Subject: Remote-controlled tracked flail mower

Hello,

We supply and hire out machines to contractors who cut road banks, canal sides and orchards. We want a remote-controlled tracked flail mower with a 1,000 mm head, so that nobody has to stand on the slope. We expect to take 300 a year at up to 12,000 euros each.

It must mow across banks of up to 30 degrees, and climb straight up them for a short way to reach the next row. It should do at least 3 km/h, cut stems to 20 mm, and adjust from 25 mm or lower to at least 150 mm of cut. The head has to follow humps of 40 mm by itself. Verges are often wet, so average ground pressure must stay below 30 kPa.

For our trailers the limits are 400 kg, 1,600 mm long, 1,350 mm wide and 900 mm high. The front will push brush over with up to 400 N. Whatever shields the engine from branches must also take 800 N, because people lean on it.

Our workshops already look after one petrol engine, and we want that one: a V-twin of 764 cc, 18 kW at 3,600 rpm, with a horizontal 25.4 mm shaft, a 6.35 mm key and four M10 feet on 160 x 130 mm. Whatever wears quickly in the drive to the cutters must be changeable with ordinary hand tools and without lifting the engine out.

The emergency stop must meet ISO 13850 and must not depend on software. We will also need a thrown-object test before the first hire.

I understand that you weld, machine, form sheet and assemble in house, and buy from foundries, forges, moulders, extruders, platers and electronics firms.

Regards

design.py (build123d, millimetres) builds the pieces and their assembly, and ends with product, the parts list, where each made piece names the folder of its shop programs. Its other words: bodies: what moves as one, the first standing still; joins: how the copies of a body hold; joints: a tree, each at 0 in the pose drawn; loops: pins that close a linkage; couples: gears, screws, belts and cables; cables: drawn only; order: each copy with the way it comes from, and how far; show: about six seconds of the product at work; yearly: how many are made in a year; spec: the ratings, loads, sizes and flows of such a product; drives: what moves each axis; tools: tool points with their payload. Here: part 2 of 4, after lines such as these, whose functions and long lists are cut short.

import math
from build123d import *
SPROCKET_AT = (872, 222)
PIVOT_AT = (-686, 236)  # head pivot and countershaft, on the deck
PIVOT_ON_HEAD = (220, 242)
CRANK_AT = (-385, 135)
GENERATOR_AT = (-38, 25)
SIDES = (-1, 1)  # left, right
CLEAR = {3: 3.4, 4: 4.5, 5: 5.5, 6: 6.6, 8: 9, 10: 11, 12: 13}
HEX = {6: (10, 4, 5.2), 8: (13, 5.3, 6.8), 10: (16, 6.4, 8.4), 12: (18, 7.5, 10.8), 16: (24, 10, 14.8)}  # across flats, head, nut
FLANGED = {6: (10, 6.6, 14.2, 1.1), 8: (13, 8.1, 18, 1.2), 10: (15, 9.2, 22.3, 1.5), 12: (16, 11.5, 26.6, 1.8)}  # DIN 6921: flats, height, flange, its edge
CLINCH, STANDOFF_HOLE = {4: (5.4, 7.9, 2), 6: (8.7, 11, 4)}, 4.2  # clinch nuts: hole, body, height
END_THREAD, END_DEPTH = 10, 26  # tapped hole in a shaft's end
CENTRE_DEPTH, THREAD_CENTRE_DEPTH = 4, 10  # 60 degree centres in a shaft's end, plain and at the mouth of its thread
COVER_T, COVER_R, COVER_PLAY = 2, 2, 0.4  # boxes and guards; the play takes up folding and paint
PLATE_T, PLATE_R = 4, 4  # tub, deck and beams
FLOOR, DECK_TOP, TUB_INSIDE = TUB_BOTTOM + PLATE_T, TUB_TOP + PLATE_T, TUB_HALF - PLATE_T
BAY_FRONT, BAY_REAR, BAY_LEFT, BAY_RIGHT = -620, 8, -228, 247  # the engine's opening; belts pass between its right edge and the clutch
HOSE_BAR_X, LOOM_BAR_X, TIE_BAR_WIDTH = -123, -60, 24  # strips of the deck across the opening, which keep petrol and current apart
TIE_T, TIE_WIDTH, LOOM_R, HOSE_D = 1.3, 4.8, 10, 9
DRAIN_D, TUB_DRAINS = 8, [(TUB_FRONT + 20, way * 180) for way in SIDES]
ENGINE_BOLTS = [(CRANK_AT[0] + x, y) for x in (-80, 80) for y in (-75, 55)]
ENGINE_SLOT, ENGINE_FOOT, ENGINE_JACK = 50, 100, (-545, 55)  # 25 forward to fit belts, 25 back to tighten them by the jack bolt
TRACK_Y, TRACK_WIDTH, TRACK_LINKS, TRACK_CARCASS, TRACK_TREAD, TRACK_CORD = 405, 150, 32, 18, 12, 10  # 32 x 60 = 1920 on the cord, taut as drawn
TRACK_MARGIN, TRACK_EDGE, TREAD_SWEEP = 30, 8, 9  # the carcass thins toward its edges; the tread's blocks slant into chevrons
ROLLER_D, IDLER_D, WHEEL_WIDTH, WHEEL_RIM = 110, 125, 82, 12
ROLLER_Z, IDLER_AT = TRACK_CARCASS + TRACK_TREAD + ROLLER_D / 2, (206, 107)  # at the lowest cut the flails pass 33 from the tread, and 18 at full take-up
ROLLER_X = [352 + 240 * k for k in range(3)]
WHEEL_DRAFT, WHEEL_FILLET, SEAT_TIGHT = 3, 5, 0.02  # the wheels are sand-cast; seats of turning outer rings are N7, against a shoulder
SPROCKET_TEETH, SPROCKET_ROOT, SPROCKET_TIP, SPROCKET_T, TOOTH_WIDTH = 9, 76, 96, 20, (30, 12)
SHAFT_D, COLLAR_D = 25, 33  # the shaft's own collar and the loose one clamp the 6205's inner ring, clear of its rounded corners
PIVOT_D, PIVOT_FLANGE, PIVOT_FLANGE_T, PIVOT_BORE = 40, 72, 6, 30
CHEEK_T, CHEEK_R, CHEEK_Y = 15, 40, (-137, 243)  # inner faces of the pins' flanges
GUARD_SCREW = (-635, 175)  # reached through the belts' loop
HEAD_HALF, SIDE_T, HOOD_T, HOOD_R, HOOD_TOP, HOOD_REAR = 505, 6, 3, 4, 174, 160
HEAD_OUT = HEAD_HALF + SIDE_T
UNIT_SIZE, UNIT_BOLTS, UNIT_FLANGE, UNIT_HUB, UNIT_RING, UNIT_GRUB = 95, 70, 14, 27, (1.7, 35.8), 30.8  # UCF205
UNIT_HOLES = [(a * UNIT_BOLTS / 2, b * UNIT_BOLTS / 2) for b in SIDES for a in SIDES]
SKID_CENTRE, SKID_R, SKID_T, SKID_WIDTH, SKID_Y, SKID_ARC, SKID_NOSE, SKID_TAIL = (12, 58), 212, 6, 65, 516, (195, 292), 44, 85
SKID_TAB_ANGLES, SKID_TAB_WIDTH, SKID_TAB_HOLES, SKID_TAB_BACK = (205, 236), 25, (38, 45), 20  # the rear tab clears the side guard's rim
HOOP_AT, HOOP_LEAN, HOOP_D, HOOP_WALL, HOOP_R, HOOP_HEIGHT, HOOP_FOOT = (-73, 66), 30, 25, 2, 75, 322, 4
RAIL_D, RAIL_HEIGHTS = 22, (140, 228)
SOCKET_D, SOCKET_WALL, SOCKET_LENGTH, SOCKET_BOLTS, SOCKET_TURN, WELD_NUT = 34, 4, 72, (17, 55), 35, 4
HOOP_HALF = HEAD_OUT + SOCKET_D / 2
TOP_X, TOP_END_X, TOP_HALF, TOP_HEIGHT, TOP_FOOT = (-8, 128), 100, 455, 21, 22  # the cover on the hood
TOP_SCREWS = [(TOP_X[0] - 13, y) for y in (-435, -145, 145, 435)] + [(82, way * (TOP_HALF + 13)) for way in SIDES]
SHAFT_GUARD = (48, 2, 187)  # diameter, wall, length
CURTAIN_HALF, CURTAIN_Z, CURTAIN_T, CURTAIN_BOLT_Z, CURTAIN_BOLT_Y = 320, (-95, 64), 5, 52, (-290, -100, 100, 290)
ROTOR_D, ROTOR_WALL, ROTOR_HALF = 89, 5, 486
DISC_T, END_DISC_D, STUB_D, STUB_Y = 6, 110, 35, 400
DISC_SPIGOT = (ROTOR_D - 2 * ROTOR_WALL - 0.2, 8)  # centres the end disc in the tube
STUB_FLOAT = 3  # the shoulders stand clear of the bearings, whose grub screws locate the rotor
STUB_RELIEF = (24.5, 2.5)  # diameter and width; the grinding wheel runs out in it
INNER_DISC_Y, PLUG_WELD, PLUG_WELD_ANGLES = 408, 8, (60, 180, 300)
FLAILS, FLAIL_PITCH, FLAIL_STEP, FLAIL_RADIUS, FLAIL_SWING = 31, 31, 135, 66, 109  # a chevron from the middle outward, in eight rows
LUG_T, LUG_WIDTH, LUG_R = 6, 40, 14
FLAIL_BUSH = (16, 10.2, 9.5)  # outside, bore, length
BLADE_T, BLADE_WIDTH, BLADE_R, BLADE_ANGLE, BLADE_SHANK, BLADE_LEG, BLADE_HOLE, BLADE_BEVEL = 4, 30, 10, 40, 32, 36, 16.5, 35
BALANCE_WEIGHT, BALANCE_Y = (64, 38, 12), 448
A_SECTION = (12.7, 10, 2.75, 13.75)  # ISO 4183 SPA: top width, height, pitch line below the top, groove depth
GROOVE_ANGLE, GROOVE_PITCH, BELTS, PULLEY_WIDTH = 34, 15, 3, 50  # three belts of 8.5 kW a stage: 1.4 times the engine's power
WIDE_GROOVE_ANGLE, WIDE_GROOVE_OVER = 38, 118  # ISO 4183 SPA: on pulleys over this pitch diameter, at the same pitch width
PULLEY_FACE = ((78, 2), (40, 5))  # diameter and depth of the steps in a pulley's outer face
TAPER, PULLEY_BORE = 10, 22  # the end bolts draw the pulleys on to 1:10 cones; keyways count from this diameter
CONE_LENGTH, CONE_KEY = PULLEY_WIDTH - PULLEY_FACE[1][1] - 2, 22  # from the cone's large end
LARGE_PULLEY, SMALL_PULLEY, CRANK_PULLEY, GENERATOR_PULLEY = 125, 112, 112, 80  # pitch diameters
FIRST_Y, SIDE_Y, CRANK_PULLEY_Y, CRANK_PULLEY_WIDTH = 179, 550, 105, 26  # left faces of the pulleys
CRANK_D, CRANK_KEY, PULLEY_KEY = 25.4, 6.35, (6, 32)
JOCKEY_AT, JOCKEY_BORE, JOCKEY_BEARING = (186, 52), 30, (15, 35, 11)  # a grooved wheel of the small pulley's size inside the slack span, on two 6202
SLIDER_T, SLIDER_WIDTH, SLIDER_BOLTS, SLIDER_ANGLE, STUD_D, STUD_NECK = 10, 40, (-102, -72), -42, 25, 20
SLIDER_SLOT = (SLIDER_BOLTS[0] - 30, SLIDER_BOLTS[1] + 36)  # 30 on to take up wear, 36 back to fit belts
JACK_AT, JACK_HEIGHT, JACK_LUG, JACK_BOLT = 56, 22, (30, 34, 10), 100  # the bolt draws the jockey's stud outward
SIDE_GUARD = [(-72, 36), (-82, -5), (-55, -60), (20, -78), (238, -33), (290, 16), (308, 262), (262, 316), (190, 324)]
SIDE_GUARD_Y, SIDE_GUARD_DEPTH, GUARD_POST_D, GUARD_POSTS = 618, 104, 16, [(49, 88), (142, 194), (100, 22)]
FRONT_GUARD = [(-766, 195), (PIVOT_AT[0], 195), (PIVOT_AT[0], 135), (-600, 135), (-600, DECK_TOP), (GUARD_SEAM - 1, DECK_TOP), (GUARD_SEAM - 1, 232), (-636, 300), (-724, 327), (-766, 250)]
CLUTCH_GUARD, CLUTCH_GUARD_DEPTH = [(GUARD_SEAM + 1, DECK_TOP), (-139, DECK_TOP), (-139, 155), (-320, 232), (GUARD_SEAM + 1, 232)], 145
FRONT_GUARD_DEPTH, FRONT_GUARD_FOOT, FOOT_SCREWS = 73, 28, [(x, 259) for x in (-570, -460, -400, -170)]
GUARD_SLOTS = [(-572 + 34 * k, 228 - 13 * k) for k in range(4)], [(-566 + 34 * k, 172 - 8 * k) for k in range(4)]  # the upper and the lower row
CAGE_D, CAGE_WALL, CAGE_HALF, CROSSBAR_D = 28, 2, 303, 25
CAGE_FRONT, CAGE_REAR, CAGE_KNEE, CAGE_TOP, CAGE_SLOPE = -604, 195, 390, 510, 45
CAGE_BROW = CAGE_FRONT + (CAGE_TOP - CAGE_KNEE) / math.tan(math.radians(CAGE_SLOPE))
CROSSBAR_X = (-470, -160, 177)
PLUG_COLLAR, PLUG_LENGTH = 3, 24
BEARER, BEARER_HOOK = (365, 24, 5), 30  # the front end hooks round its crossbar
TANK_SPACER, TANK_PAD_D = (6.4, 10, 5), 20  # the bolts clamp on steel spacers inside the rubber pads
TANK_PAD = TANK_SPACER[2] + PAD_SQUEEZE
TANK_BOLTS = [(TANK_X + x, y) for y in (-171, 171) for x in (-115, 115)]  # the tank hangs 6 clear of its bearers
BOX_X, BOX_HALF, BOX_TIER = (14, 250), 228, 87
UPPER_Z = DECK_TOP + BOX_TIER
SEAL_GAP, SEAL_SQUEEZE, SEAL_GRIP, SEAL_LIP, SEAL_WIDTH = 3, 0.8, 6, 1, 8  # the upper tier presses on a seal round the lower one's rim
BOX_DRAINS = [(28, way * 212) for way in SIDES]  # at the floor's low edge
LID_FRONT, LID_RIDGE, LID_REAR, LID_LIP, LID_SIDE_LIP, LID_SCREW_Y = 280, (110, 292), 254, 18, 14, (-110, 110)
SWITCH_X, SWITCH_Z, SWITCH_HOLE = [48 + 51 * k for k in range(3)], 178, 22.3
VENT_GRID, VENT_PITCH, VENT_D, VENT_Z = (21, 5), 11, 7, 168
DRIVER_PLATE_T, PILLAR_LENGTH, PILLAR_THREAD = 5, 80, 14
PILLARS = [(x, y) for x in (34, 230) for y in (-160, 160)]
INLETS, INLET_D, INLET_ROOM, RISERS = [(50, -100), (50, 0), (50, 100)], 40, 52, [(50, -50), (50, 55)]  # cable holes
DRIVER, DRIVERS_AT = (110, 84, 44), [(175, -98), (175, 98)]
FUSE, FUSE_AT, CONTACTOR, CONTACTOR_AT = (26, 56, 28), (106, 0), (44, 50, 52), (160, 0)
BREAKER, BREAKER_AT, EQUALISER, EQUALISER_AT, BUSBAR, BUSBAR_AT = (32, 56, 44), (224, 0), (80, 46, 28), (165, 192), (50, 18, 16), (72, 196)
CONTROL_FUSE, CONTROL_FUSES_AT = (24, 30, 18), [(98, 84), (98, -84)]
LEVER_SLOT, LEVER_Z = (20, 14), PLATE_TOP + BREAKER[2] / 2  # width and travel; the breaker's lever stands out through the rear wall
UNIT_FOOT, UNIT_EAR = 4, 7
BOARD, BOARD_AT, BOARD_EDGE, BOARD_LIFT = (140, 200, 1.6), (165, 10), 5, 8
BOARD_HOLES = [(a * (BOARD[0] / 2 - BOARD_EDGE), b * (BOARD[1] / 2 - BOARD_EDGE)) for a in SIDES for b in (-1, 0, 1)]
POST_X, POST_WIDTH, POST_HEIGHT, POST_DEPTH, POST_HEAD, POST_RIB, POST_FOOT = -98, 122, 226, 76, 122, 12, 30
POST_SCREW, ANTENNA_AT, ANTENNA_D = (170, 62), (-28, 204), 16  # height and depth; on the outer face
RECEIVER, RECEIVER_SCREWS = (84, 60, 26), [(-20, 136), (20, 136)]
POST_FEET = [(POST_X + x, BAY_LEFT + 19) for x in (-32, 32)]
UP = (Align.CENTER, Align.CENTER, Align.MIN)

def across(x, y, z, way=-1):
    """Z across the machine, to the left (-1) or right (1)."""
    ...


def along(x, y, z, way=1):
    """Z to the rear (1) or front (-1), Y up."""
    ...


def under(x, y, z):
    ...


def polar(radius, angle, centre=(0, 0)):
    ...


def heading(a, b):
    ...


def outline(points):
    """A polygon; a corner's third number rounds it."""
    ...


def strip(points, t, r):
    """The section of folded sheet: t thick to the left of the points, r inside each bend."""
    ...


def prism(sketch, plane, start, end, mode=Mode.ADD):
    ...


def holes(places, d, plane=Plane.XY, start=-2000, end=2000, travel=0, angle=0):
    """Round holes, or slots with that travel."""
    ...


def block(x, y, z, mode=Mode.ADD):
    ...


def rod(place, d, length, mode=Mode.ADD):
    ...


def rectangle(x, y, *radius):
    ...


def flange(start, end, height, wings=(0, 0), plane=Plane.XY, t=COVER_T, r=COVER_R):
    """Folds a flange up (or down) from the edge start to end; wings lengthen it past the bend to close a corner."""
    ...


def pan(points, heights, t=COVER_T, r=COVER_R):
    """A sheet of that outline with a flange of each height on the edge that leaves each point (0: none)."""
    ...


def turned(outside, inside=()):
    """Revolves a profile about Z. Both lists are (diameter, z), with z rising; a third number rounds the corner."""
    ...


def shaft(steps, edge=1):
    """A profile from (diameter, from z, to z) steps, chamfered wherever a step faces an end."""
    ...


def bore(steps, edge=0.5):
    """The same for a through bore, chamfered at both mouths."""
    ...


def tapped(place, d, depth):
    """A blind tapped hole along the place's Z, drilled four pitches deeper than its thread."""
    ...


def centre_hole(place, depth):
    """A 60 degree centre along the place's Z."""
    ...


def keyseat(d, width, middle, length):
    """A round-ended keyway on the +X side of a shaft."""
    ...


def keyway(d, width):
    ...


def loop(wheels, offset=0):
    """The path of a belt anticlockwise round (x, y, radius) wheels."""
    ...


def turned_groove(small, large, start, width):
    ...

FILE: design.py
def make_skid_tab(length=SKID_TAB_HOLES[0]):
    with BuildPart() as tab:
        prism(outline([(-14, -SKID_TAB_WIDTH / 2, 3), (length, -SKID_TAB_WIDTH / 2), (length, SKID_TAB_WIDTH / 2), (-14, SKID_TAB_WIDTH / 2, 3)]), Plane.XY, 0, SKID_T)
        holes([(0, 0)], CLEAR[10])
    return tab.part


def make_skid_rear_tab():
    return make_skid_tab(SKID_TAB_HOLES[1])


def round_tube(d, wall, length, start=0, end=0):
    """From z = 0 to length, its ends mitred about Y."""
    slopes = [math.tan(math.radians(a)) * d for a in (start, end)]
    with BuildPart() as tube:
        with BuildSketch(Plane.XY.offset(-d)):
            Circle(d / 2)
            Circle(d / 2 - wall, mode=Mode.SUBTRACT)
        extrude(amount=length + 2 * d)
        prism(outline([(-d, -slopes[0]), (d, slopes[0]), (d, length + slopes[1]), (-d, length - slopes[1])]), Plane.XZ, -d, d, Mode.INTERSECT)
    return tube.part


def cope_gap(d, mate):
    """How far short of its mate's axis a coped tube is sawn."""
    return math.sqrt(mate ** 2 - (d - 2) ** 2) / 2


def coped_tube(d, wall, half, mate):
    """Along X, between two tubes that lie along Z at plus and minus half."""
    with BuildPart() as tube:
        with BuildSketch(Plane.YZ):
            Circle(d / 2)
            Circle(d / 2 - wall, mode=Mode.SUBTRACT)
        extrude(amount=half - cope_gap(d, mate), both=True)
        holes([(-half, 0), (half, 0)], mate)
    return tube.part


def make_hoop_socket():
    with BuildPart() as socket:
        add(round_tube(SOCKET_D, SOCKET_WALL, SOCKET_LENGTH))
        holes([(0, z) for z in SOCKET_BOLTS], 8, Plane.YZ, start=0)
    return socket.part


def make_push_hoop():
    with BuildPart() as hoop:
        with BuildLine() as path:
            FilletPolyline((-HOOP_HALF, HOOP_FOOT), (-HOOP_HALF, HOOP_HEIGHT), (HOOP_HALF, HOOP_HEIGHT), (HOOP_HALF, HOOP_FOOT), radius=HOOP_R)
        with BuildSketch(Plane((-HOOP_HALF, HOOP_FOOT, 0), z_dir=(0, 1, 0))):
            Circle(HOOP_D / 2)
            Circle(HOOP_D / 2 - HOOP_WALL, mode=Mode.SUBTRACT)
        sweep(path=path.wire())
    return hoop.part


def make_hoop_rail():
    return coped_tube(RAIL_D, HOOP_WALL, HOOP_HALF, HOOP_D)


def make_top_cover():
    (front, rear), bend = TOP_X, COVER_T + COVER_R
    half, top = TOP_HALF - bend, Plane.XY.offset(TOP_HEIGHT - COVER_T)
    with BuildPart() as cover:
        prism(outline([(front + bend, -half), (TOP_END_X + 4, -half), (rear, 60 - half), (rear, half - 60), (TOP_END_X + 4, half), (front + bend, half)]), top, 0, COVER_T)
        prism(strip([(front + bend + 1, TOP_HEIGHT), (front, TOP_HEIGHT), (front, COVER_T), (front - TOP_FOOT, COVER_T)], COVER_T, COVER_R), Plane.XZ, 1 - half, half - 1)
        for way in SIDES:
            section = [(way * (half - 1), TOP_HEIGHT), (way * TOP_HALF, TOP_HEIGHT), (way * TOP_HALF, COVER_T), (way * (TOP_HALF + TOP_FOOT), COVER_T)]
            prism(strip(section[::-way], COVER_T, COVER_R), Plane.YZ, front + bend + 1, TOP_END_X)
        holes(TOP_SCREWS, CLEAR[6])
    return cover.part


def make_shaft_guard():
    return round_tube(*SHAFT_GUARD)


CURTAIN_OUTLINE = rectangle((-CURTAIN_HALF, CURTAIN_HALF), CURTAIN_Z, 5)


def make_curtain():
    with BuildPart() as curtain:
        prism(outline(CURTAIN_OUTLINE), Plane.XY, 0, CURTAIN_T)
        holes([(y, CURTAIN_BOLT_Z) for y in CURTAIN_BOLT_Y], CLEAR[8])
    return curtain.part


def make_curtain_strip():
    with BuildPart() as bar:
        prism(outline(rectangle((-CURTAIN_HALF, CURTAIN_HALF), (-12, 12), 3)), Plane.XY, 0, PLATE_T)
        holes([(y, 0) for y in CURTAIN_BOLT_Y], CLEAR[8])
    return bar.part


# ---- Rotor

def cone(start, way=1, d=SHAFT_D):
    """A pulley's seat on a shaft of that size, from the pulley's inner face to the shaft's end."""
    tip = SHAFT_D - (CONE_LENGTH - 1) / TAPER
    return [(d, start + way * (SHAFT_D - d) * TAPER), (tip, start + way * (CONE_LENGTH - 1)), (tip - 2, start + way * CONE_LENGTH)]


JOURNAL_D = SHAFT_D - 0.02
STUB_SHOULDER = HEAD_OUT + UNIT_RING[0] - STUB_FLOAT - STUB_Y
LEFT_STUB = shaft([(STUB_D, 0, STUB_SHOULDER), (JOURNAL_D, STUB_SHOULDER, HEAD_OUT + UNIT_RING[1] + 2 - STUB_Y)])
RIGHT_STUB = LEFT_STUB[:-2] + cone(SIDE_Y - STUB_Y, d=JOURNAL_D)
STUB_KEY = SIDE_Y + CONE_KEY - STUB_Y
END_DISC_PROFILES = shaft([(DISC_SPIGOT[0], -DISC_SPIGOT[1], 0), (END_DISC_D, 0, DISC_T)], 0.5), bore([(STUB_D + 0.1, -DISC_SPIGOT[1], DISC_T)])
FLAIL_BUSH_PROFILES = shaft([(FLAIL_BUSH[0], 0, FLAIL_BUSH[2])], 0.3), bore([(FLAIL_BUSH[1], 0, FLAIL_BUSH[2])], 0.3)


PLUG_WELDS = [(ROTOR_HALF + way * (INNER_DISC_Y + DISC_T / 2), angle) for way in SIDES for angle in PLUG_WELD_ANGLES]


def make_rotor_tube():
    with BuildPart() as tube:
        turned(*[[(d, 0), (d, 2 * ROTOR_HALF)] for d in (ROTOR_D, ROTOR_D - 2 * ROTOR_WALL)])
        for z, angle in PLUG_WELDS:
            rod(Rot(0, 0, angle) * along(0, 0, z), PLUG_WELD, ROTOR_D, Mode.SUBTRACT)
    return tube.part


def make_end_disc():  # keeps grass from winding on to the stub
    with BuildPart() as disc:
        turned(*END_DISC_PROFILES)
    return disc.part


def make_inner_disc():
    with BuildPart() as disc:
        Cylinder((ROTOR_D - 2 * ROTOR_WALL - 0.3) / 2, DISC_T, align=UP)
        holes([(0, 0)], STUB_D + 0.2)
    return disc.part


def make_stub_left():  # its journal is ground once the welded rotor is straightened
    with BuildPart() as stub:
        turned(LEFT_STUB)
        turned_groove(STUB_RELIEF[0], STUB_D, STUB_SHOULDER, STUB_RELIEF[1])
        centre_hole(under(0, 0, LEFT_STUB[-1][1]), CENTRE_DEPTH)
    return stub.part


def make_stub_right():
    with BuildPart() as stub:
        turned(RIGHT_STUB)
        turned_groove(STUB_RELIEF[0], STUB_D, STUB_SHOULDER, STUB_RELIEF[1])
        tapped(under(0, 0, RIGHT_STUB[-1][1]), END_THREAD, END_DEPTH)
        centre_hole(under(0, 0, RIGHT_STUB[-1][1]), THREAD_CENTRE_DEPTH)
        keyseat(PULLEY_BORE, PULLEY_KEY[0], STUB_KEY, PULLEY_KEY[1])
    return stub.part


def make_flail_lug():
    with BuildPart() as lug:
        prism(outline([(30, -LUG_WIDTH / 2), (FLAIL_RADIUS + LUG_R, -LUG_R + 1, 12), (FLAIL_RADIUS + LUG_R, LUG_R - 1, 12), (30, LUG_WIDTH / 2)]), Plane.XY, 0, LUG_T)
        holes([(0, 0)], ROTOR_D)
        holes([(FLAIL_RADIUS, 0)], 10.3)
    return lug.part


def make_balance_weight():
    with BuildPart() as weight:
        prism(outline(rectangle((-BALANCE_WEIGHT[0] / 2, BALANCE_WEIGHT[0] / 2), (-BALANCE_WEIGHT[1] / 2, BALANCE_WEIGHT[1] / 2), 2)), Plane.XY, 0, BALANCE_WEIGHT[2])
    return weight.part


def make_flail_bush():
    with BuildPart() as bush:
        turned(*FLAIL_BUSH_PROFILES)
    return bush.part


BLADE_KNEE = (BLADE_R + BLADE_T) * math.tan(math.radians(BLADE_ANGLE / 2))
BLADE_EYE = Rot(0, BLADE_ANGLE, 0) * Pos(-BLADE_SHANK - BLADE_KNEE, 0, 0)  # on the blade's back, X toward the bend
BLADE_EDGE = (BLADE_KNEE + 3, BLADE_KNEE + BLADE_LEG)  # the ground length
BLADE_LAND = 0.5


def make_flail_blade():
    """The cutting leg lies along X; the shank rises behind it."""
    half, eye = BLADE_WIDTH / 2, Plane(BLADE_EYE)
    run = (BLADE_T - BLADE_LAND) / math.tan(math.radians(BLADE_BEVEL))
    with BuildPart() as blade:
        prism(strip([polar(BLADE_SHANK + BLADE_KNEE + half + 1, 180 - BLADE_ANGLE), (0, 0), (BLADE_EDGE[1], 0)], BLADE_T, BLADE_R), Plane.XZ, -half, half)
        with BuildSketch(mode=Mode.PRIVATE) as waste:
            Rectangle(BLADE_WIDTH, 2 * BLADE_WIDTH, align=(Align.MAX, Align.CENTER))
            Circle(half, mode=Mode.SUBTRACT)
        prism(waste.sketch, eye, -1, BLADE_T + 1, Mode.SUBTRACT)
        holes([(0, 0)], BLADE_HOLE, eye, -1, BLADE_T + 1)
        for way in SIDES:  # both edges cut, so one blade serves either hand
            prism(outline([(way * half, BLADE_LAND), (way * half, BLADE_T), (way * (half - run), BLADE_T)]), Plane.YZ, *BLADE_EDGE, Mode.SUBTRACT)
    return blade.part


# ---- Belt drive

def groove_middles(width, count):
    return [width / 2 + GROOVE_PITCH * (k - (count - 1) / 2) for k in range(count)]


def v_grooves(pitch_d, width=PULLEY_WIDTH, count=BELTS):
    """A pulley's rim, from z = 0 to width."""
    top, _, above, depth = A_SECTION
    slope = math.tan(math.radians((WIDE_GROOVE_ANGLE if pitch_d > WIDE_GROOVE_OVER else GROOVE_ANGLE) / 2))
    top += 2 * above * (slope - math.tan(math.radians(GROOVE_ANGLE / 2)))
    d, floor = pitch_d + 2 * above, top / 2 - depth * slope
    grooves = [p for z in groove_middles(width, count) for p in ((d, z - top / 2), (d - 2 * depth, z - floor), (d - 2 * depth, z + floor), (d, z + top / 2))]
    return [(d - 2, 0), (d, 1), *grooves, (d, width - 1), (d - 2, width)]


def pulley_inside():
    """The steps in the outer face, at z = 0, and the taper bore behind them."""
    (ring, step), (well, seat) = PULLEY_FACE
    taper = [(SHAFT_D - (PULLEY_WIDTH - z) / TAPER, z) for z in (seat, PULLEY_WIDTH - 0.5)]
    return [(ring + 1, 0), (ring, 0.5), (ring, step), (well, step), (well, seat), *taper, (SHAFT_D + 1, PULLEY_WIDTH)]


def make_large_pulley(pitch_d=LARGE_PULLEY):
    with BuildPart() as pulley:
        turned(v_grooves(pitch_d), pulley_inside())
        keyway(PULLEY_BORE, PULLEY_KEY[0])
    return pulley.part


def make_small_pulley():
    return make_large_pulley(SMALL_PULLEY)


def make_crank_pulley():
    with BuildPart() as pulley:
        turned(v_grooves(CRANK_PULLEY, CRANK_PULLEY_WIDTH, 1), bore([(CRANK_D + 0.02, 0, CRANK_PULLEY_WIDTH)], 0.3))
        keyway(CRANK_D, CRANK_KEY)
    return pulley.part


COUNTER_Y = FIRST_Y + PULLEY_WIDTH - CONE_LENGTH
COUNTER_LENGTH = SIDE_Y + CONE_LENGTH - COUNTER_Y
COUNTER_OUTSIDE = cone(CONE_LENGTH, -1, JOURNAL_D)[::-1] + cone(SIDE_Y - COUNTER_Y, d=JOURNAL_D)
COUNTER_KEYS = [CONE_LENGTH - CONE_KEY, SIDE_Y - COUNTER_Y + CONE_KEY]


def make_countershaft():  # finish-turned to h7 for its two UCF205
    with BuildPart() as counter:
        turned(COUNTER_OUTSIDE)
        for end, middle in zip((Pos(), under(0, 0, COUNTER_LENGTH)), COUNTER_KEYS):
            tapped(end, END_THREAD, END_DEPTH)
            centre_hole(end, THREAD_CENTRE_DEPTH)
            keyseat(PULLEY_BORE, PULLEY_KEY[0], middle, PULLEY_KEY[1])
    return counter.part


JOCKEY_SEATS = (2, PULLEY_WIDTH - 2 - JOCKEY_BEARING[2])
JOCKEY_STEPS = (0, JOCKEY_SEATS[0] + JOCKEY_BEARING[2], JOCKEY_SEATS[1], PULLEY_WIDTH)
JOCKEY_PROFILES = v_grooves(SMALL_PULLEY), bore(list(zip((JOCKEY_BEARING[1] - SEAT_TIGHT, JOCKEY_BORE, JOCKEY_BEARING[1] - SEAT_TIGHT), JOCKEY_STEPS, JOCKEY_STEPS[1:])))
STUD_SHOULDER = SIDE_Y + JOCKEY_SEATS[0] - HEAD_OUT
STUD_LENGTH, STUD_BODY = SIDE_Y + PULLEY_WIDTH - 2 + 0.1 - HEAD_OUT, 2 * JACK_HEIGHT - SLIDER_T
STUD_OUTSIDE = shaft([(JOCKEY_BEARING[0], 1, SLIDER_T), (STUD_D, SLIDER_T, STUD_BODY), (STUD_NECK, STUD_BODY, STUD_SHOULDER), (JOCKEY_BEARING[0] - 0.02, STUD_SHOULDER, STUD_LENGTH)], 0.5)
POST_LENGTH, SHORT_DEPTH = SIDE_GUARD_Y - COVER_T - HEAD_OUT, 18


def make_jockey_roller():
    with BuildPart() as roller:
        turned(*JOCKEY_PROFILES)
    return roller.part


def make_jockey_stud():
    with BuildPart() as stud:
        turned(STUD_OUTSIDE)
        tapped(under(0, 0, STUD_LENGTH), 8, SHORT_DEPTH)
        holes([(0, JACK_HEIGHT)], 10, Plane.YZ)
    return stud.part


def make_jockey_slider():
    with BuildPart() as slider:
        prism(outline(rectangle((SLIDER_SLOT[0] - 16, SLIDER_WIDTH / 2), (-SLIDER_WIDTH / 2, SLIDER_WIDTH / 2), 12)), Plane.XY, 0, SLIDER_T)
        holes([(0, 0)], JOCKEY_BEARING[0] + 0.2)
        holes([(sum(SLIDER_SLOT) / 2, 0)], CLEAR[10], travel=SLIDER_SLOT[1] - SLIDER_SLOT[0])
    return slider.part


def make_jack_lug():
    width, height, t = JACK_LUG
    with BuildPart() as lug:
        prism(outline([(-width / 2, 0), (width / 2, 0), (width / 2, height, 8), (-width / 2, height, 8)]), Plane.XY, 0, t)
        holes([(0, JACK_HEIGHT)], CLEAR[10])
    return lug.part


def make_guard_post():
    with BuildPart() as post:
        turned(shaft([(GUARD_POST_D, 0, POST_LENGTH)], 0.5))
        for end in (Pos(), under(0, 0, POST_LENGTH)):
            tapped(end, 8, SHORT_DEPTH)
    return post.part


def make_side_guard():
    with BuildPart() as guard:
        pan(SIDE_GUARD, [SIDE_GUARD_DEPTH] * len(SIDE_GUARD))
        way = heading(*SIDE_GUARD[2:4])
        a, b = (polar(s, way, SIDE_GUARD[2]) for s in (38, 73))
        prism(outline([a, b, polar(COVER_T, way + 90, b), polar(COVER_T, way + 90, a)]), Plane.XY, SIDE_GUARD_DEPTH - 1, SIDE_GUARD_DEPTH + SIDE_T)  # a tongue fills the rotor's slot in the plate
        holes(GUARD_POSTS, CLEAR[8])
    return guard.part


def guard_feet(screws):
    holes([(x, y - CHEEK_Y[1]) for x, y in screws], CLEAR[6], Plane((0, 0, 0), (1, 0, 0), (0, 1, 0)), 0, DECK_TOP + COVER_T)


def make_front_guard():  # lifts straight off for a change of belts
    with BuildPart() as guard:
        pan(FRONT_GUARD, [0, 0, 0, 0, -FRONT_GUARD_FOOT, 0, 20] + [FRONT_GUARD_DEPTH] * 3)
        holes([(PIVOT_AT[0], PIVOT_AT[1] - 100)], PIVOT_FLANGE + 4, travel=200, angle=90)
        holes([GUARD_SCREW], CLEAR[6])
        for row, travel, angle in zip(GUARD_SLOTS, (40, 14), (45, -50)):
            holes(row, 10, travel=travel, angle=angle)
        guard_feet(FOOT_SCREWS[:2])
    return guard.part


def make_clutch_guard():  # covers the clutch and the generator's belt
    with BuildPart() as guard:
        pan(CLUTCH_GUARD, [-FRONT_GUARD_FOOT] + [CLUTCH_GUARD_DEPTH] * 3 + [0])
        guard_feet(FOOT_SCREWS[2:])
    return guard.part


# ---- Cage

CAGE_FOOT = DECK_TOP + PLUG_COLLAR
CAGE_PATH = [(CAGE_FRONT, CAGE_FOOT), (CAGE_FRONT, CAGE_KNEE), (CAGE_BROW, CAGE_TOP), (CAGE_REAR, CAGE_TOP), (CAGE_REAR, CAGE_FOOT)]
CAGE_MITRES = [0, (90 - CAGE_SLOPE) / 2, CAGE_SLOPE / 2, 45, 0]
CAGE_TUBES = [(math.dist(a, b), first, -second) for a, b, first, second in zip(CAGE_PATH, CAGE_PATH[1:], CAGE_MITRES, CAGE_MITRES[1:])]
PLUG_PROFILES = shaft([(CAGE_D, 0, PLUG_COLLAR), (CAGE_D - 2 * CAGE_WALL - 0.3, PLUG_COLLAR, PLUG_LENGTH)], 0.5), [(10, 0), (10, PLUG_LENGTH)]


def make_cage_front_post():
    return round_tube(CAGE_D, CAGE_WALL, *CAGE_TUBES[0])


def make_cage_slope():
    return round_tube(CAGE_D, CAGE_WALL, *CAGE_TUBES[1])


def make_cage_rail():
    return round_tube(CAGE_D, CAGE_WALL, *CAGE_TUBES[2])


def make_cage_rear_post():
    return round_tube(CAGE_D, CAGE_WALL, *CAGE_TUBES[3])


def make_cage_crossbar():
    return coped_tube(CROSSBAR_D, CAGE_WALL, CAGE_HALF, CAGE_D)


def make_cage_plug():
    with BuildPart() as plug:
        turned(*PLUG_PROFILES)
    return plug.part


def make_tank_bearer():
    (length, width, t), front = BEARER, CROSSBAR_X[1] - CROSSBAR_D / 2
    with BuildPart() as bearer:
        prism(strip([(front, -BEARER_HOOK), (front, 0), (front + length, 0)], t, CROSSBAR_D / 2), Plane.XZ, -width / 2, width / 2)
        holes([(x, 0) for x, _ in TANK_BOLTS[:2]], CLEAR[6])
    return bearer.part


def make_tank_pad():
    with BuildPart() as pad:
        Cylinder(TANK_PAD_D / 2, TANK_PAD, align=UP)
        holes([(0, 0)], TANK_SPACER[1])
    return pad.part


# ---- Electrical box

BOX_PLAN = rectangle(BOX_X, (-BOX_HALF, BOX_HALF))
LID_TOP = [(BOX_X[1] + COVER_T + COVER_PLAY, LID_REAR), LID_RIDGE, (BOX_X[0] - COVER_T - COVER_PLAY, LID_FRONT)]
LID_SCREWS = [(x, y, z - LID_LIP + 6, way) for (x, z), way in ((LID_TOP[2], -1), (LID_TOP[0], 1)) for y in LID_SCREW_Y]
SWITCHGEAR = [(DRIVER, at, 1) for at in DRIVERS_AT] + [(FUSE, FUSE_AT, 1), (CONTACTOR, CONTACTOR_AT, 1), (BREAKER, BREAKER_AT, 1), (EQUALISER, EQUALISER_AT, 0), (BUSBAR, BUSBAR_AT, 0)] + [(CONTROL_FUSE, at, 1) for at in CONTROL_FUSES_AT]


def ears(size, axis):
    """The two screw holes of a unit that stands on the driver plate."""
    return [(way * (size[0] / 2 + UNIT_EAR), 0) if axis == 0 else (0, way * (size[1] / 2 + UNIT_EAR)) for way in SIDES]


SWITCHGEAR_SCREWS = [(at[0] + x, at[1] + y) for size, at, axis in SWITCHGEAR for x, y in ears(size, axis)]


def make_lower_box():  # the corner seams of both tiers are sealed after coating; its front is perforated, so all that stands in it is potted or sealed
    with BuildPart() as box:
        pan(BOX_PLAN, [BOX_TIER - SEAL_GAP] * 4)
        holes(BOX_DRAINS, DRAIN_D)
        holes(PILLARS, CLEAR[6])
        holes(INLETS, INLET_D)
        holes([(x, SWITCH_Z - DECK_TOP) for x in SWITCH_X], SWITCH_HOLE, Plane.XZ, start=0)
        with BuildSketch(Plane.YZ.offset(BOX_X[0])):
            with Locations((0, VENT_Z - DECK_TOP)):
                with GridLocations(VENT_PITCH, VENT_PITCH, *VENT_GRID):
                    Circle(VENT_D / 2)
        extrude(amount=COVER_T, mode=Mode.SUBTRACT)
        holes([(BREAKER_AT[1], LEVER_Z - DECK_TOP)], LEVER_SLOT[0], Plane.YZ, start=BREAKER_AT[0], travel=LEVER_SLOT[1])
    return box.part


def make_driver_plate():  # spreads the drivers' heat
    with BuildPart() as plate:
        prism(outline(rectangle((BOX_X[0] + 5, BOX_X[1] - 5), (-BOX_HALF + 5, BOX_HALF - 5), 5)), Plane.XY, 0, DRIVER_PLATE_T)
        holes(PILLARS, CLEAR[6])
        holes(INLETS, INLET_ROOM - 2)
        holes(BOX_DRAINS, DRAIN_D)
        holes(SWITCHGEAR_SCREWS, 4)
    return plate.part


def make_upper_box():
    rear, ridge, front = (z - UPPER_Z - 4 for _, z in LID_TOP)
    gable = [(BOX_X[0] - 1, -1), (BOX_X[1] + 1, -1), (BOX_X[1] + 1, rear), (LID_RIDGE[0], ridge), (BOX_X[0] - 1, front)]
    with BuildPart() as box:
        pan(BOX_PLAN, [ridge + 1, rear, ridge + 1, front])
        prism(outline(gable), Plane.XZ, -2 * BOX_HALF, 2 * BOX_HALF, Mode.INTERSECT)
        holes(PILLARS, CLEAR[6])
        holes(RISERS, INLET_D)
        holes([(BOARD_AT[0] + x, BOARD_AT[1] + y) for x, y in BOARD_HOLES], STANDOFF_HOLE)
        for x, y, z, way in LID_SCREWS:
            holes([(y, z - UPPER_Z)], CLINCH[4][0], Plane.YZ, x - 10, x + 10)
    return box.part


def make_box_lid():
    half = BOX_HALF + 0.5 - COVER_R
    with BuildPart() as lid:
        prism(strip([(LID_TOP[0][0], LID_REAR - LID_LIP), *LID_TOP, (LID_TOP[2][0], LID_FRONT - LID_LIP)], COVER_T, COVER_R), Plane.XZ, -half, half)
        for a, b in zip(LID_TOP, LID_TOP[1:]):
            top, length = Plane(Pos(a[0], 0, a[1]) * Rot(0, -heading(a, b), 0)), math.dist(a, b)
            first, last = (7, length - 3) if b == LID_RIDGE else (3, length - 7)
            flange((first, -half), (last, -half), LID_SIDE_LIP, plane=top)
            flange((last, half), (first, half), LID_SIDE_LIP, plane=top)
        for x, y, z, way in LID_SCREWS:
            holes([(y, z)], CLEAR[4], Plane.YZ, x - 4, x + 4)
    return lid.part


def make_receiver_post():
    """X runs forward, Y up and Z in from the outer face."""
    half = POST_WIDTH / 2
    with BuildPart() as post:
        pan(rectangle((-half, half), (0, POST_HEIGHT)), [POST_FOOT, POST_DEPTH, POST_DEPTH, POST_DEPTH])
        for way in SIDES:
            block((way * (half - COVER_T), way * half), (0, POST_HEIGHT - POST_HEAD), (POST_RIB, POST_DEPTH), Mode.SUBTRACT)
        holes([ANTENNA_AT], ANTENNA_D)
        holes(RECEIVER_SCREWS, CLEAR[4])
        holes([POST_SCREW], CLEAR[4], Plane.YZ)
        holes([(POST_X - x, y - BAY_LEFT) for x, y in POST_FEET], CLEAR[6], Plane.XZ, -COVER_T, 0)
    return post.part


RECEIVER_COVER = (POST_WIDTH / 2 - COVER_T - COVER_PLAY, POST_HEIGHT - POST_HEAD, POST_HEIGHT - COVER_T - 0.5)


def make_receiver_cover():
    half, low, high = RECEIVER_COVER
    with BuildPart() as cover:
        pan(rectangle((-half, half), (low, high)), [POST_DEPTH - 18, 28, 0, 28])  # cables drop through the gap at the outer face
        holes([(POST_SCREW[0], POST_DEPTH - POST_SCREW[1])], CLINCH[4][0], Plane.YZ)
    return cover.part


def make_control_board():
    with BuildPart() as board:
        Box(*BOARD, align=UP)
        holes(BOARD_HOLES, 3.2)
    return board.part


# ---- Standard parts

def hexagon(flats, height):
    with BuildSketch() as sketch:
        RegularPolygon(flats / 2, 6, major_radius=False)
    extrude(sketch.sketch, amount=height)
    Cone(0.475 * flats + 1.732 * height, 0.475 * flats, height, align=UP, mode=Mode.INTERSECT)


def shank(d, length):
    turned([(d - 1.2, -length), (d, 0.6 - length), (d, 0)])


def make_hex_bolt(d, length):  # ISO 4017
    with BuildPart() as bolt:
        hexagon(*HEX[d][:2])
        shank(d, length)
    return bolt.part


def make_flange_bolt(d, length):  # DIN 6921
    flats, height, rim, edge = FLANGED[d]
    with BuildPart() as bolt:
        hexagon(flats, height)
        turned([(rim, 0), (rim, edge), (flats - 1, edge + 0.25 * (rim - flats))])
        shank(d, length)
    return bolt.part


def make_button_screw(d, length):  # ISO 7380
    head, height = 1.75 * d + 0.6 * (d == 4) + 0.45 * (d == 3), 0.55 * d
    with BuildPart() as screw:
        turned([(head, 0), (head, 0.15 * height), (0.88 * head, 0.45 * height), (0.66 * head, 0.8 * height), (0.42 * head, height)])
        with BuildSketch(Plane.XY.offset(height)):
            RegularPolygon(0.3 * d, 6, major_radius=False)
        extrude(amount=-0.6 * height, mode=Mode.SUBTRACT)
        shank(d, length)
    return screw.part


def make_grub_screw():  # ISO 4026 M6 x 6
    with BuildPart() as screw:
        turned([(4, -6), (6, -5), (6, 0)])
        with BuildSketch():
            RegularPolygon(1.5, 6, major_radius=False)
        extrude(amount=-2, mode=Mode.SUBTRACT)
    return screw.part


def make_nut(d, lock=False):  # ISO 4032, or ISO 7040 with an insert
    flats, _, height = HEX[d]
    with BuildPart() as nut:
        hexagon(flats, height)
        if lock:
            turned([(0.94 * flats, height), (0.8 * flats, height + 0.3 * d)])
        holes([(0, 0)], d)
    return nut.part


def make_ring(bore_d, d, width):
    with BuildPart() as ring:
        turned([(d, 0), (d, width)], [(bore_d, 0), (bore_d, width)])
    return ring.part

def ball_track(size, play, mode):
    bore_d, d, width = size
    with Locations((0, 0, width / 2)):
        Torus((bore_d + d) / 4, 0.15 * (d - bore_d) + play, mode=mode)


def make_inner_ring(size):
    bore_d, d, width = size
    with BuildPart() as ring:
        add(make_ring(bore_d, bore_d + 0.32 * (d - bore_d), width))
        ball_track(size, 0.05, Mode.SUBTRACT)
    return ring.part


def make_outer_ring(size):
    bore_d, d, width = size
    seal = bore_d + 0.32 * (d - bore_d) + 0.1
    with BuildPart() as ring:
        turned(shaft([(d, 0, width)], 0.3), [(d - 5, 0), (d - 5, 0.5), (seal, 0.5), (seal, width - 0.5), (d - 5, width - 0.5), (d - 5, width)])
        ball_track(size, 0, Mode.ADD)
    return ring.part


def make_circlip(bore_d, d, width):
    with BuildPart() as clip:
        add(make_ring(bore_d, d, width))
        block((-3, 3), (-d, 0), (0, width), Mode.SUBTRACT)
        holes([(x, -math.sqrt((bore_d + d) ** 2 / 16 - 36)) for x in (-6, 6)], 2.5)
    return clip.part


def make_key(width, height, length, round_ends=True):  # DIN 6885
    with BuildPart() as key:
        with BuildSketch():
            SlotOverall(length, width) if round_ends else Rectangle(length, width)
        extrude(amount=height)
        chamfer(key.faces().sort_by(Axis.Z)[0].edges() + key.faces().sort_by(Axis.Z)[-1].edges(), 0.3)
    return key.part


def make_clinch_nut(d):
    hole, body, height = CLINCH[d]
    with BuildPart() as nut:
        turned([(hole, -0.9), (hole, 0), (body, 0), (body, height)], [(d, -0.9), (d, height)])
    return nut.part


def make_weld_nut():  # ISO 4035 M8
    with BuildPart() as nut:
        hexagon(HEX[8][0], WELD_NUT)
        holes([(0, 0)], 8)
    return nut.part


def make_pillar():  # hexagon standoff M6, tapped at both ends
    with BuildPart() as pillar:
        hexagon(10, PILLAR_LENGTH)
        for start in (0, PILLAR_LENGTH - PILLAR_THREAD):
            holes([(0, 0)], 6, start=start, end=start + PILLAR_THREAD)
    return pillar.part


HOSE_Z, HOSE_OFF = PLATE_T + TIE_T + HOSE_D / 2 + 0.2, (CAGE_D + HOSE_D) / 2 + 0.1  # above the tie bar's underside; from a cage tube's axis
LOOM_TIE = [(0, -LOOM_R - 0.5, LOOM_R + 0.5), (LOOM_R, PLATE_T - 0.45, 0.5), (-LOOM_R, PLATE_T - 0.45, 0.5)]
HOSE_TIE = [(way * TIE_BAR_WIDTH / 2, z, 0.5) for way, z in ((-1, PLATE_T - 0.45), (-1, 0.45), (1, 0.45), (1, PLATE_T - 0.45))] + [(0, HOSE_Z, HOSE_D / 2 + 0.2)]
CAGE_TIE = [(0, 0, CAGE_D / 2), (0, -HOSE_OFF, HOSE_D / 2 + 0.2)]


def make_cable_tie(wheels):
    with BuildPart() as tie:
        extrude(Face(loop(wheels, TIE_T), [loop(wheels)]), amount=TIE_WIDTH / 2, both=True)
    return tie.part


SHOULDER, TORQUE_SHOULDER = 40, 25


def make_shoulder_bolt(length):
    with BuildPart() as bolt:
        turned([(6.8, -length - 13), (8, -length - 12.4), (8, -length), (9.97, -length), (9.97, 0), (16, 0), (16, 6.4), (14.8, 7)])
        with BuildSketch(Plane.XY.offset(7)):
            RegularPolygon(2.5, 6, major_radius=False)
        extrude(amount=-4, mode=Mode.SUBTRACT)
    return bolt.part


def make_grommet():  # for a 40 hole in 2 mm sheet
    with BuildPart() as grommet:
        turned([(48, -2.5), (48, 0), (INLET_D, 0), (INLET_D, COVER_T), (48, COVER_T), (48, COVER_T + 2.5)], bore([(32, -2.5, COVER_T + 2.5)], 1))
    return grommet.part


def make_box_seal():  # grips the lower tier's rim, which lies at z = 0
    def frame(*insets):
        outside, inside = (outline(rectangle((BOX_X[0] + i, BOX_X[1] - i), (i - BOX_HALF, BOX_HALF - i))).wire() for i in insets)
        return Face(outside, [inside])

    with BuildPart() as seal:
        prism(frame(-SEAL_LIP, SEAL_WIDTH - SEAL_LIP), Plane.XY, 0, SEAL_GAP + SEAL_SQUEEZE)
        prism(frame(COVER_T, COVER_T + SEAL_LIP + 1), Plane.XY, -SEAL_GRIP, 0)
        prism(frame(-SEAL_LIP, 0), Plane.XY, -1, 0)
    return seal.part


def make_lever_boot():  # sits in the rear wall like a grommet
    width, travel = LEVER_SLOT
    with BuildPart() as boot:
        for grow, start, end, mode in ((4, -COVER_T - 1.5, -COVER_T, Mode.ADD), (0, -COVER_T, 9, Mode.ADD), (6, 0, 2, Mode.ADD), (-3, -COVER_T - 1.5, 7.5, Mode.SUBTRACT)):
            with BuildSketch(mode=Mode.PRIVATE) as slot:
                SlotCenterToCenter(travel, width + grow)
            prism(slot.sketch, Plane.XY, start, end, mode)
    return boot.part


def make_torque_bush():
    bore_d, d, rim, lip = TORQUE_BUSH
    with BuildPart() as bush:
        turned([(rim, -lip), (rim, 0), (d, 0), (d, TORQUE_ARM_T), (rim, TORQUE_ARM_T), (rim, TORQUE_ARM_T + lip)], bore([(bore_d, -lip, TORQUE_ARM_T + lip)]))
    return bush.part


def make_unit_housing():  # UCF205
    with BuildPart() as housing:
        with BuildSketch():
            RectangleRounded(UNIT_SIZE, UNIT_SIZE, (UNIT_SIZE - UNIT_BOLTS) / 2)
        extrude(amount=UNIT_FLANGE)
        fillet(housing.edges().group_by(Axis.Z)[-1], 1.5)
        turned([(70, UNIT_FLANGE), (66, 21), (58, 21), (58, UNIT_HUB)])
        rod(across(0, 30, 18, 1), 6, 11)  # grease nipple
        holes([(0, 0)], 52, start=7.5)
        holes([(0, 0)], 48)
        holes(UNIT_HOLES, 12)
    return housing.part


def make_unit_outer_ring():
    with BuildPart() as ring:
        turned([(52, 7.5), (52, 24.5)], [(33.8, 7.5), (33.8, 24.5)])
    return ring.part


GRUB_ANGLES = (-60, 60)


def make_unit_inner_ring():
    with BuildPart() as ring:
        turned(shaft([(33.7, *UNIT_RING)], 0.6), [(SHAFT_D, z) for z in UNIT_RING])
        for angle in GRUB_ANGLES:
            rod(Pos(0, 0, UNIT_GRUB) * Rot(0, 0, angle) * Rot(0, 90, 0), 6, 20, Mode.SUBTRACT)
    return ring.part


def make_bearing_cap():
    with BuildPart() as cap:
        turned([(64, 21), (64, 28), (58, 30), (57, 46), (53, 49)])
        holes([(0, 0)], 57.92, start=0, end=UNIT_HUB)
        holes([(0, 0)], 52, start=0, end=46)
    return cap.part


def endless(wheels, section):
    """A section of (outward, across) points, swept round (x, y, radius) wheels and centred on z = 0."""
    path = loop(wheels)
    way = path.tangent_at(0)
    with BuildPart() as band:
        sweep(Plane(path.position_at(0), (way.Y, -way.X, 0), -way) * outline(section), path)
    return band.part


def make_belt(wheels):
    top, height, above, _ = A_SECTION
    low = top / 2 - height * math.tan(math.radians(GROOVE_ANGLE / 2))
    return endless(wheels, [(above + BELT_PROUD, -top / 2), (above, -top / 2), (above - height, -low), (above - height, low), (above, top / 2), (above + BELT_PROUD, top / 2)])


BELT_PROUD = 0.5
FIRST_WHEELS = [(*PIVOT_AT, LARGE_PULLEY / 2), (*CRANK_AT, SMALL_PULLEY / 2)]
SIDE_WHEELS = [(0, 0, LARGE_PULLEY / 2), (*JOCKEY_AT, SMALL_PULLEY / 2), (*PIVOT_ON_HEAD, SMALL_PULLEY / 2)]
GENERATOR_WHEELS = [(*CRANK_AT, CRANK_PULLEY / 2), (*GENERATOR_AT, GENERATOR_PULLEY / 2)]


# ---- Rubber track

TRACK_WHEELS = [(*IDLER_AT, IDLER_D / 2), *[(x, ROLLER_Z, ROLLER_D / 2) for x in (ROLLER_X[0], ROLLER_X[-1])], (*SPROCKET_AT, SPROCKET_ROOT)]
TOOTH_AT = 43  # where the middle one of the engaged teeth points


def make_track():  # taut, so it runs straight from the rear roller to the sprocket
    wheels, top, half = TRACK_WHEELS, TRACK_CARCASS + TRACK_TREAD, TRACK_WIDTH / 2
    cord = loop(wheels, TRACK_CORD)
    first = cord.param_at_point(Vector(polar(SPROCKET_ROOT + TRACK_CORD, TOOTH_AT, SPROCKET_AT)))

    def link(k):
        """X along the track, Y out of its inner face."""
        f = (first + k / TRACK_LINKS) % 1
        way = cord.tangent_at(f)
        return Location(Plane(cord.position_at(f), -way, (0, 0, 1))) * Pos(0, -TRACK_CORD, 0)

    def lug(foot, crown, low, high, start, end, slant=0):
        return Solid.extrude(Pos(-slant / 2, 0, start) * outline([(-foot, low), (foot, low), (crown, high), (-crown, high)]).face(), (slant, 0, end - start))

    shoulders = [lug(14, 7, 12, top, way * 44, way * half, TREAD_SWEEP) for way in SIDES]
    middles = [lug(14, 7, 12, top, way * 14, way * 40, TREAD_SWEEP) for way in SIDES]
    guides = [lug(14, 6, 3, -20, way * 13, way * 26) for way in SIDES]
    pocket = lug(18, 18, -6, top, -11, 11)
    edge = [(0, half - TRACK_MARGIN), (TRACK_CARCASS - TRACK_EDGE, half), (TRACK_CARCASS, half)]
    with BuildPart() as track:
        add(endless(wheels, [(x, -z) for x, z in edge[::-1]] + edge))
        add([link(k + 0.5) * solid for k in range(TRACK_LINKS) for solid in shoulders + guides] + [link(k) * solid for k in range(TRACK_LINKS) for solid in middles])
        add([link(k) * pocket for k in range(TRACK_LINKS)], mode=Mode.SUBTRACT)
        block((0, 2 * SPROCKET_AT[0]), (-10, 0), (-TRACK_WIDTH, TRACK_WIDTH), Mode.SUBTRACT)  # the tread lies flat on the floor
    return track.part


# ---- Engine: 764 cc V-twin, about its crankshaft, with the deck's axes

BANK_ANGLE, BANK_HEIGHT, BANK_Y = 40, 284, (-68, -48)
BANKS = [Rot(0, way * BANK_ANGLE, 0) * Pos(0, y, 0) for way, y in zip(SIDES, BANK_Y)]
CASE_Y, SHROUD_Y, GRILLE_Y, GRILLE_R = (-120, 103), (-195, -165), -205, 108
CLEANER_Z, MUFFLER_D, MUFFLER_LENGTH = 232, 120, 270
MUFFLER = Pos(-140, 150, 246) * Rot(0, 11, 0) * along(0, 0, 0)
COOLER_X, COOLER_Y, COOLER_Z = (-190, -170), (-208, -122), (-70, 45)
FILTER_AT, STARTER_AT, TORQUE_RADIUS, TORQUE_ANGLE = (-186, -84), (160, 45), 84, 120
TORQUE_BOSS = polar(TORQUE_RADIUS, TORQUE_ANGLE)
FILTER_Z, VALVE_COVER = 24, 38
GUIDE_X, GUIDE_Z, PLUG_Z = 60, (196, 280), 258  # the air guide on each cylinder's outer side, and the spark plug in its window
GRILLE_SCREWS, PANEL_SCREWS = [polar(GRILLE_R - 6, 90 + 72 * k) for k in range(5)], [(-42, 136), (42, 136)]
CLUTCH_Y, CRANK_KEY_AT = CRANK_PULLEY_Y + CRANK_PULLEY_WIDTH, CRANK_PULLEY_Y + 45
CLUTCH_END, CLUTCH_WELL = FIRST_Y + PULLEY_WIDTH - 15, 44  # the end bolt lies sunk in the pulley, so belts pass it
CRANK_END = CLUTCH_END - 3
TORQUE_ARM_Y, TORQUE_ARM_T, TORQUE_BUSH = CLUTCH_Y + 2, 4, (10, 17, 23, 2.5)  # the field's forked arm floats on a rubber bush, which slides along its pin
TORQUE_HEAD_Y = TORQUE_ARM_Y + TORQUE_ARM_T + TORQUE_BUSH[3] + 1.5
TORQUE_BOSS_Y = TORQUE_HEAD_Y - TORQUE_SHOULDER  # with the pin out, the generator's belt passes between boss and arm


def make_engine_crankcase():
    with BuildPart() as case:
        body = [(-ENGINE_FOOT, -CRANK_AT[1], 4), (ENGINE_FOOT, -CRANK_AT[1], 4), (ENGINE_FOOT, -95), (118, -40, 40), (118, 70, 40), (45, 130, 30), (-45, 130, 30), (-118, 70, 40), (-118, -40, 40), (-ENGINE_FOOT, -95)]
        prism(outline(body), Plane.XZ, 10 - CASE_Y[1], -CASE_Y[0])
        rod(across(0, CASE_Y[1], 0), 110, 12)  # drive-side bearing cover
        rod(across(TORQUE_BOSS[0], TORQUE_BOSS_Y, TORQUE_BOSS[1]), 20, 28)  # for the clutch's torque pin
        for bank, way in zip(BANKS, SIDES):
            prism(outline(rectangle((-42, 42), (-42, 42), 20)), Plane(bank), 90, 240)
            for height in range(140, 236, 12):  # cooling fins
                prism(outline(rectangle((-56, 56), (-51, 56), 14)), Plane(bank), height, height + 4)
            prism(outline(rectangle((-52, 52), (-51, 52), 10)), Plane(bank), 240, BANK_HEIGHT)
            prism(outline(rectangle((way * 36, way * GUIDE_X), (-51, 57), 6)), Plane(bank), *GUIDE_Z)
            rod(bank * along(way * (GUIDE_X - 10), 0, PLUG_Z, way), 36, 10, Mode.SUBTRACT)
        block((-45, 45), (-110, -20), (120, CLEANER_Z))  # carburettor and manifold
        rod(across(STARTER_AT[0], 60, STARTER_AT[1]), 72, 150)  # starter
        block((110, STARTER_AT[0]), (-90, -60), (20, 70))
        rod(along(-110, 20, -45, -1), 68, 75)  # oil filter
        block((FILTER_AT[0] + 11, -110), (FILTER_AT[1] - 8, FILTER_AT[1] + 8), (42, 50))  # fuel filter bracket
        rod(across(0, CASE_Y[1], 0), 35.1, 60, Mode.SUBTRACT)
        rod(across(TORQUE_BOSS[0], TORQUE_BOSS_Y, TORQUE_BOSS[1]), 8, 18, Mode.SUBTRACT)
        holes([(x - CRANK_AT[0], y) for x, y in ENGINE_BOLTS], 10, start=-CRANK_AT[1], end=25 - CRANK_AT[1])
    return case.part


def make_engine_shroud():
    def section(y, waist, shoulder, corner_at, neck):
        right = [(58, -122, 70), (106, -80, 70), (waist, 0, 40), (*shoulder, 8), (*corner_at, 8), (*neck, 6)]
        return Plane.XZ.offset(-y) * outline(right + [(-x, z, r) for x, z, r in right[::-1]])

    with BuildPart() as shroud:  # its shoulders are creased into facets
        loft([section(CASE_Y[0], 136, (198, 120), (202, 188), (140, CLEANER_Z)), section(SHROUD_Y[1], 136, (180, 104), (182, 168), (120, CLEANER_Z)), section(SHROUD_Y[0], 124, (146, 70), (150, 136), (102, 222))], ruled=True)
        prism(outline([(-48, 116), (48, 116), (104, 215, 8), (92, CLEANER_Z), (-92, CLEANER_Z), (-104, 215, 8)]), Plane.XZ, -SHROUD_Y[1], -GRILLE_Y - 2)  # control panel
        prism(outline([(-26, 146), (26, 146), (66, 182, 4), (0, 202, 120), (-66, 182, 4)]), Plane.XZ, -GRILLE_Y - 4, -GRILLE_Y, Mode.SUBTRACT)
        holes([(-30, 214)], 8, Plane.XZ, -GRILLE_Y - 8, -GRILLE_Y, travel=50)  # throttle slot
        block((-16, -8), (GRILLE_Y - 12, GRILLE_Y + 8), (200, 226))  # throttle lever
        for x, z, d in ((0, 134, 24), (62, 208, 18)):  # key socket and choke
            rod(across(x, GRILLE_Y + 2, z), d, 5)
        block((COOLER_X[1], -120), (-160, -130), (-20, 0))  # oil cooler bracket
    return shroud.part


def make_engine_grille():
    depth = SHROUD_Y[0] - GRILLE_Y
    with BuildPart() as grille:
        turned([(2 * GRILLE_R + 6, 0), (2 * GRILLE_R, depth)])
        with BuildSketch(Plane.XY.offset(1)):
            for r in range(92, 36, -9):
                Circle(r)
                Circle(r - 5, mode=Mode.SUBTRACT)
            with PolarLocations(0, 5):
                Rectangle(2 * GRILLE_R, 3, mode=Mode.SUBTRACT)
            with PolarLocations(GRILLE_R - 6, 36):
                Rectangle(12, 7)
        extrude(amount=depth, mode=Mode.SUBTRACT)
        for at in GRILLE_SCREWS:
            rod(Pos(*at), 12, depth - 4)
            rod(Pos(*at, depth - 4), 12, 4, Mode.SUBTRACT)
    return grille.part


def make_engine_screw():  # the head alone
    with BuildPart() as screw:
        hexagon(8, 4.5)
        rod(Pos(), 11, 1)
    return screw.part


def make_engine_lifting_eye():
    with BuildPart() as eye:
        prism(outline([(-24, -20), (4, -20), (17, -6, 10), (14, 17, 13), (-14, 15, 13)]), Plane.XY, 0, 3)
        holes([(0, 0)], 14)
    return eye.part


def make_engine_plug_cap():
    with BuildPart() as cap:
        turned([(20, 0), (20, 6), (14, 8), (14, 36), (10, 42)])
    return cap.part


def make_engine_hub_cap():
    with BuildPart() as cap:
        turned([(56, 0), (54, 2), (40, 3)])
    return cap.part


def make_engine_air_cleaner():
    with BuildPart() as cleaner:
        plans = [(0, 98, -204, -6, 16), (22, 96, -200, -6, 16), (46, 90, -172, -10, 20), (54, 80, -140, -16, 22)]
        loft([Plane.XY.offset(z) * outline(rectangle((-half, half), (left, right), r)) for z, half, left, right, r in plans], ruled=True)
        prism(outline(rectangle((-101, 101), (-207, -3), 18)), Plane.XY, 0, 5)  # the lid's skirt
        for way in SIDES:  # ribs and lid clips
            prism(outline([(-205, 5), (-201, 24), (-173, 48), (-160, 48), (-160, 5)]), Plane.YZ, way * 58 - 3, way * 58 + 3)
            block((way * 85, way * 106), (-150, -128), (14, 46))
            block((way * 101, way * 107), (-145, -133), (20, 40), Mode.SUBTRACT)
    return cleaner.part


def make_engine_valve_cover():
    with BuildPart() as cover:
        prism(outline(rectangle((-48, 48), (-50, 50), 10)), Plane.XY, 0, 7)
        loft([Plane.XY.offset(z) * outline(rectangle((-x, x), (-y, y), r)) for z, x, y, r in ((7, 42, 42, 10), (30, 37, 38, 12), (VALVE_COVER, 26, 30, 12))], ruled=True)
        for x in (-42, 42):
            for y in (-44, 44):
                rod(Pos(x, y, 7), 10, 7)
    return cover.part


def make_engine_oil_cap():  # stands upright on the sloping cover
    with BuildPart() as cap:
        turned([(20, -10), (20, 12), (28, 12), (28, 20), (24, 22)])
        block((-2, 2), (-12, 12), (22, 28))
        split(bisect_by=Plane(Rot(0, -BANK_ANGLE, 0)))
    return cap.part


def make_engine_muffler():
    with BuildPart() as can:
        turned([(60, -14), (76, -6), (MUFFLER_D - 14, -6), (MUFFLER_D + 4, 0), (MUFFLER_D + 4, 8), (MUFFLER_D, 8), (MUFFLER_D, MUFFLER_LENGTH), (MUFFLER_D - 14, MUFFLER_LENGTH + 6)])
        turned([(44, -58), (44, -50), (36, -34), (36, -10)], [(38, -58), (38, -50), (30, -34), (30, -10)])  # flared tail pipe
        for angle in (95, 130, 165):  # heat shield slots
            holes([(0, s) for s in range(45, MUFFLER_LENGTH - 20, 52)], 9, Plane(Rot(0, 0, angle) * Plane.YZ.location), MUFFLER_D / 2 - 2, MUFFLER_D, 26, 90)
    with BuildPart() as muffler:
        add(MUFFLER * can.part)
        for bank, way, inlet in zip(BANKS, SIDES, (45, MUFFLER_LENGTH - 30)):  # header pipes
            port = (bank * Pos(0, 52, BANK_HEIGHT - 22)).position
            with BuildLine() as path:
                FilletPolyline(port, port + (0, 50, 0), (MUFFLER * Pos(-25, -25, inlet)).position, radius=30)
            with BuildSketch(Plane(port, z_dir=(0, 1, 0))):
                Circle(15)
            sweep(path=path.wire())
    return muffler.part


def make_engine_oil_cooler():
    with BuildPart() as cooler:
        block(COOLER_X, COOLER_Y, COOLER_Z)
        for z in range(COOLER_Z[0] + 10, COOLER_Z[1] - 10, 7):
            block((COOLER_X[0], COOLER_X[0] + 3), (COOLER_Y[0] + 5, COOLER_Y[1] - 5), (z, z + 3), Mode.SUBTRACT)
        for y in (COOLER_Y[0] + 14, COOLER_Y[1] - 14):
            rod(Pos(sum(COOLER_X) / 2 - 2, y, COOLER_Z[1]), 12, 8)
        rod(along(COOLER_X[1] - 4, sum(COOLER_Y) / 2, COOLER_Z[1] + 7), 18, 4)  # its ear
    return cooler.part


def make_engine_fuel_filter():
    with BuildPart() as body:
        turned([(7, -14), (7, 0), (18, 2), (22, 8), (22, 32), (27, 32), (27, 40), (7, 42), (7, 54)])
    return body.part


def make_engine_crankshaft():
    end = CRANK_END
    with BuildPart() as crank:
        turned([(35, CASE_Y[1] - 60), (35, CRANK_PULLEY_Y), (CRANK_D, CRANK_PULLEY_Y), (CRANK_D, end - 1), (CRANK_D - 2, end)])
        keyseat(CRANK_D, CRANK_KEY, CRANK_KEY_AT, 80)
        holes([(0, 0)], END_THREAD, start=end - END_DEPTH)
    return crank.part


def make_clutch_field():  # rides on its own bearing on the hub
    start, arm = TORQUE_ARM_Y - CLUTCH_Y, Plane(Rot(0, 0, -TORQUE_ANGLE))
    with BuildPart() as field:
        turned([(128, start), (128, 24)], [(40.2, start), (40.2, 24)])
        prism(outline([(56, -22), (TORQUE_RADIUS + 14, -18, 4), (TORQUE_RADIUS + 14, 18, 4), (56, 22)]), arm, start, start + TORQUE_ARM_T)
        holes([(TORQUE_RADIUS + 10, 0)], TORQUE_BUSH[1], arm, travel=20)
    return field.part


def make_clutch_pulley():  # rotor, armature and pulley, engaged
    start, end = FIRST_Y - CLUTCH_Y, CLUTCH_END - CLUTCH_Y
    with BuildPart() as pulley:
        rim = [(d, z + start) for d, z in v_grooves(SMALL_PULLEY)]
        turned([(46, 0), (46, 1.9), (40, 1.9), (40, 24.1), (46, 24.1), (46, 24.5), (132, 24.5), (132, 45), (90, 45), (90, start), *rim], bore([(CRANK_D + 0.02, 0, end), (CLUTCH_WELL, end, start + PULLEY_WIDTH)]))
        keyway(CRANK_D, CRANK_KEY)
    return pulley.part
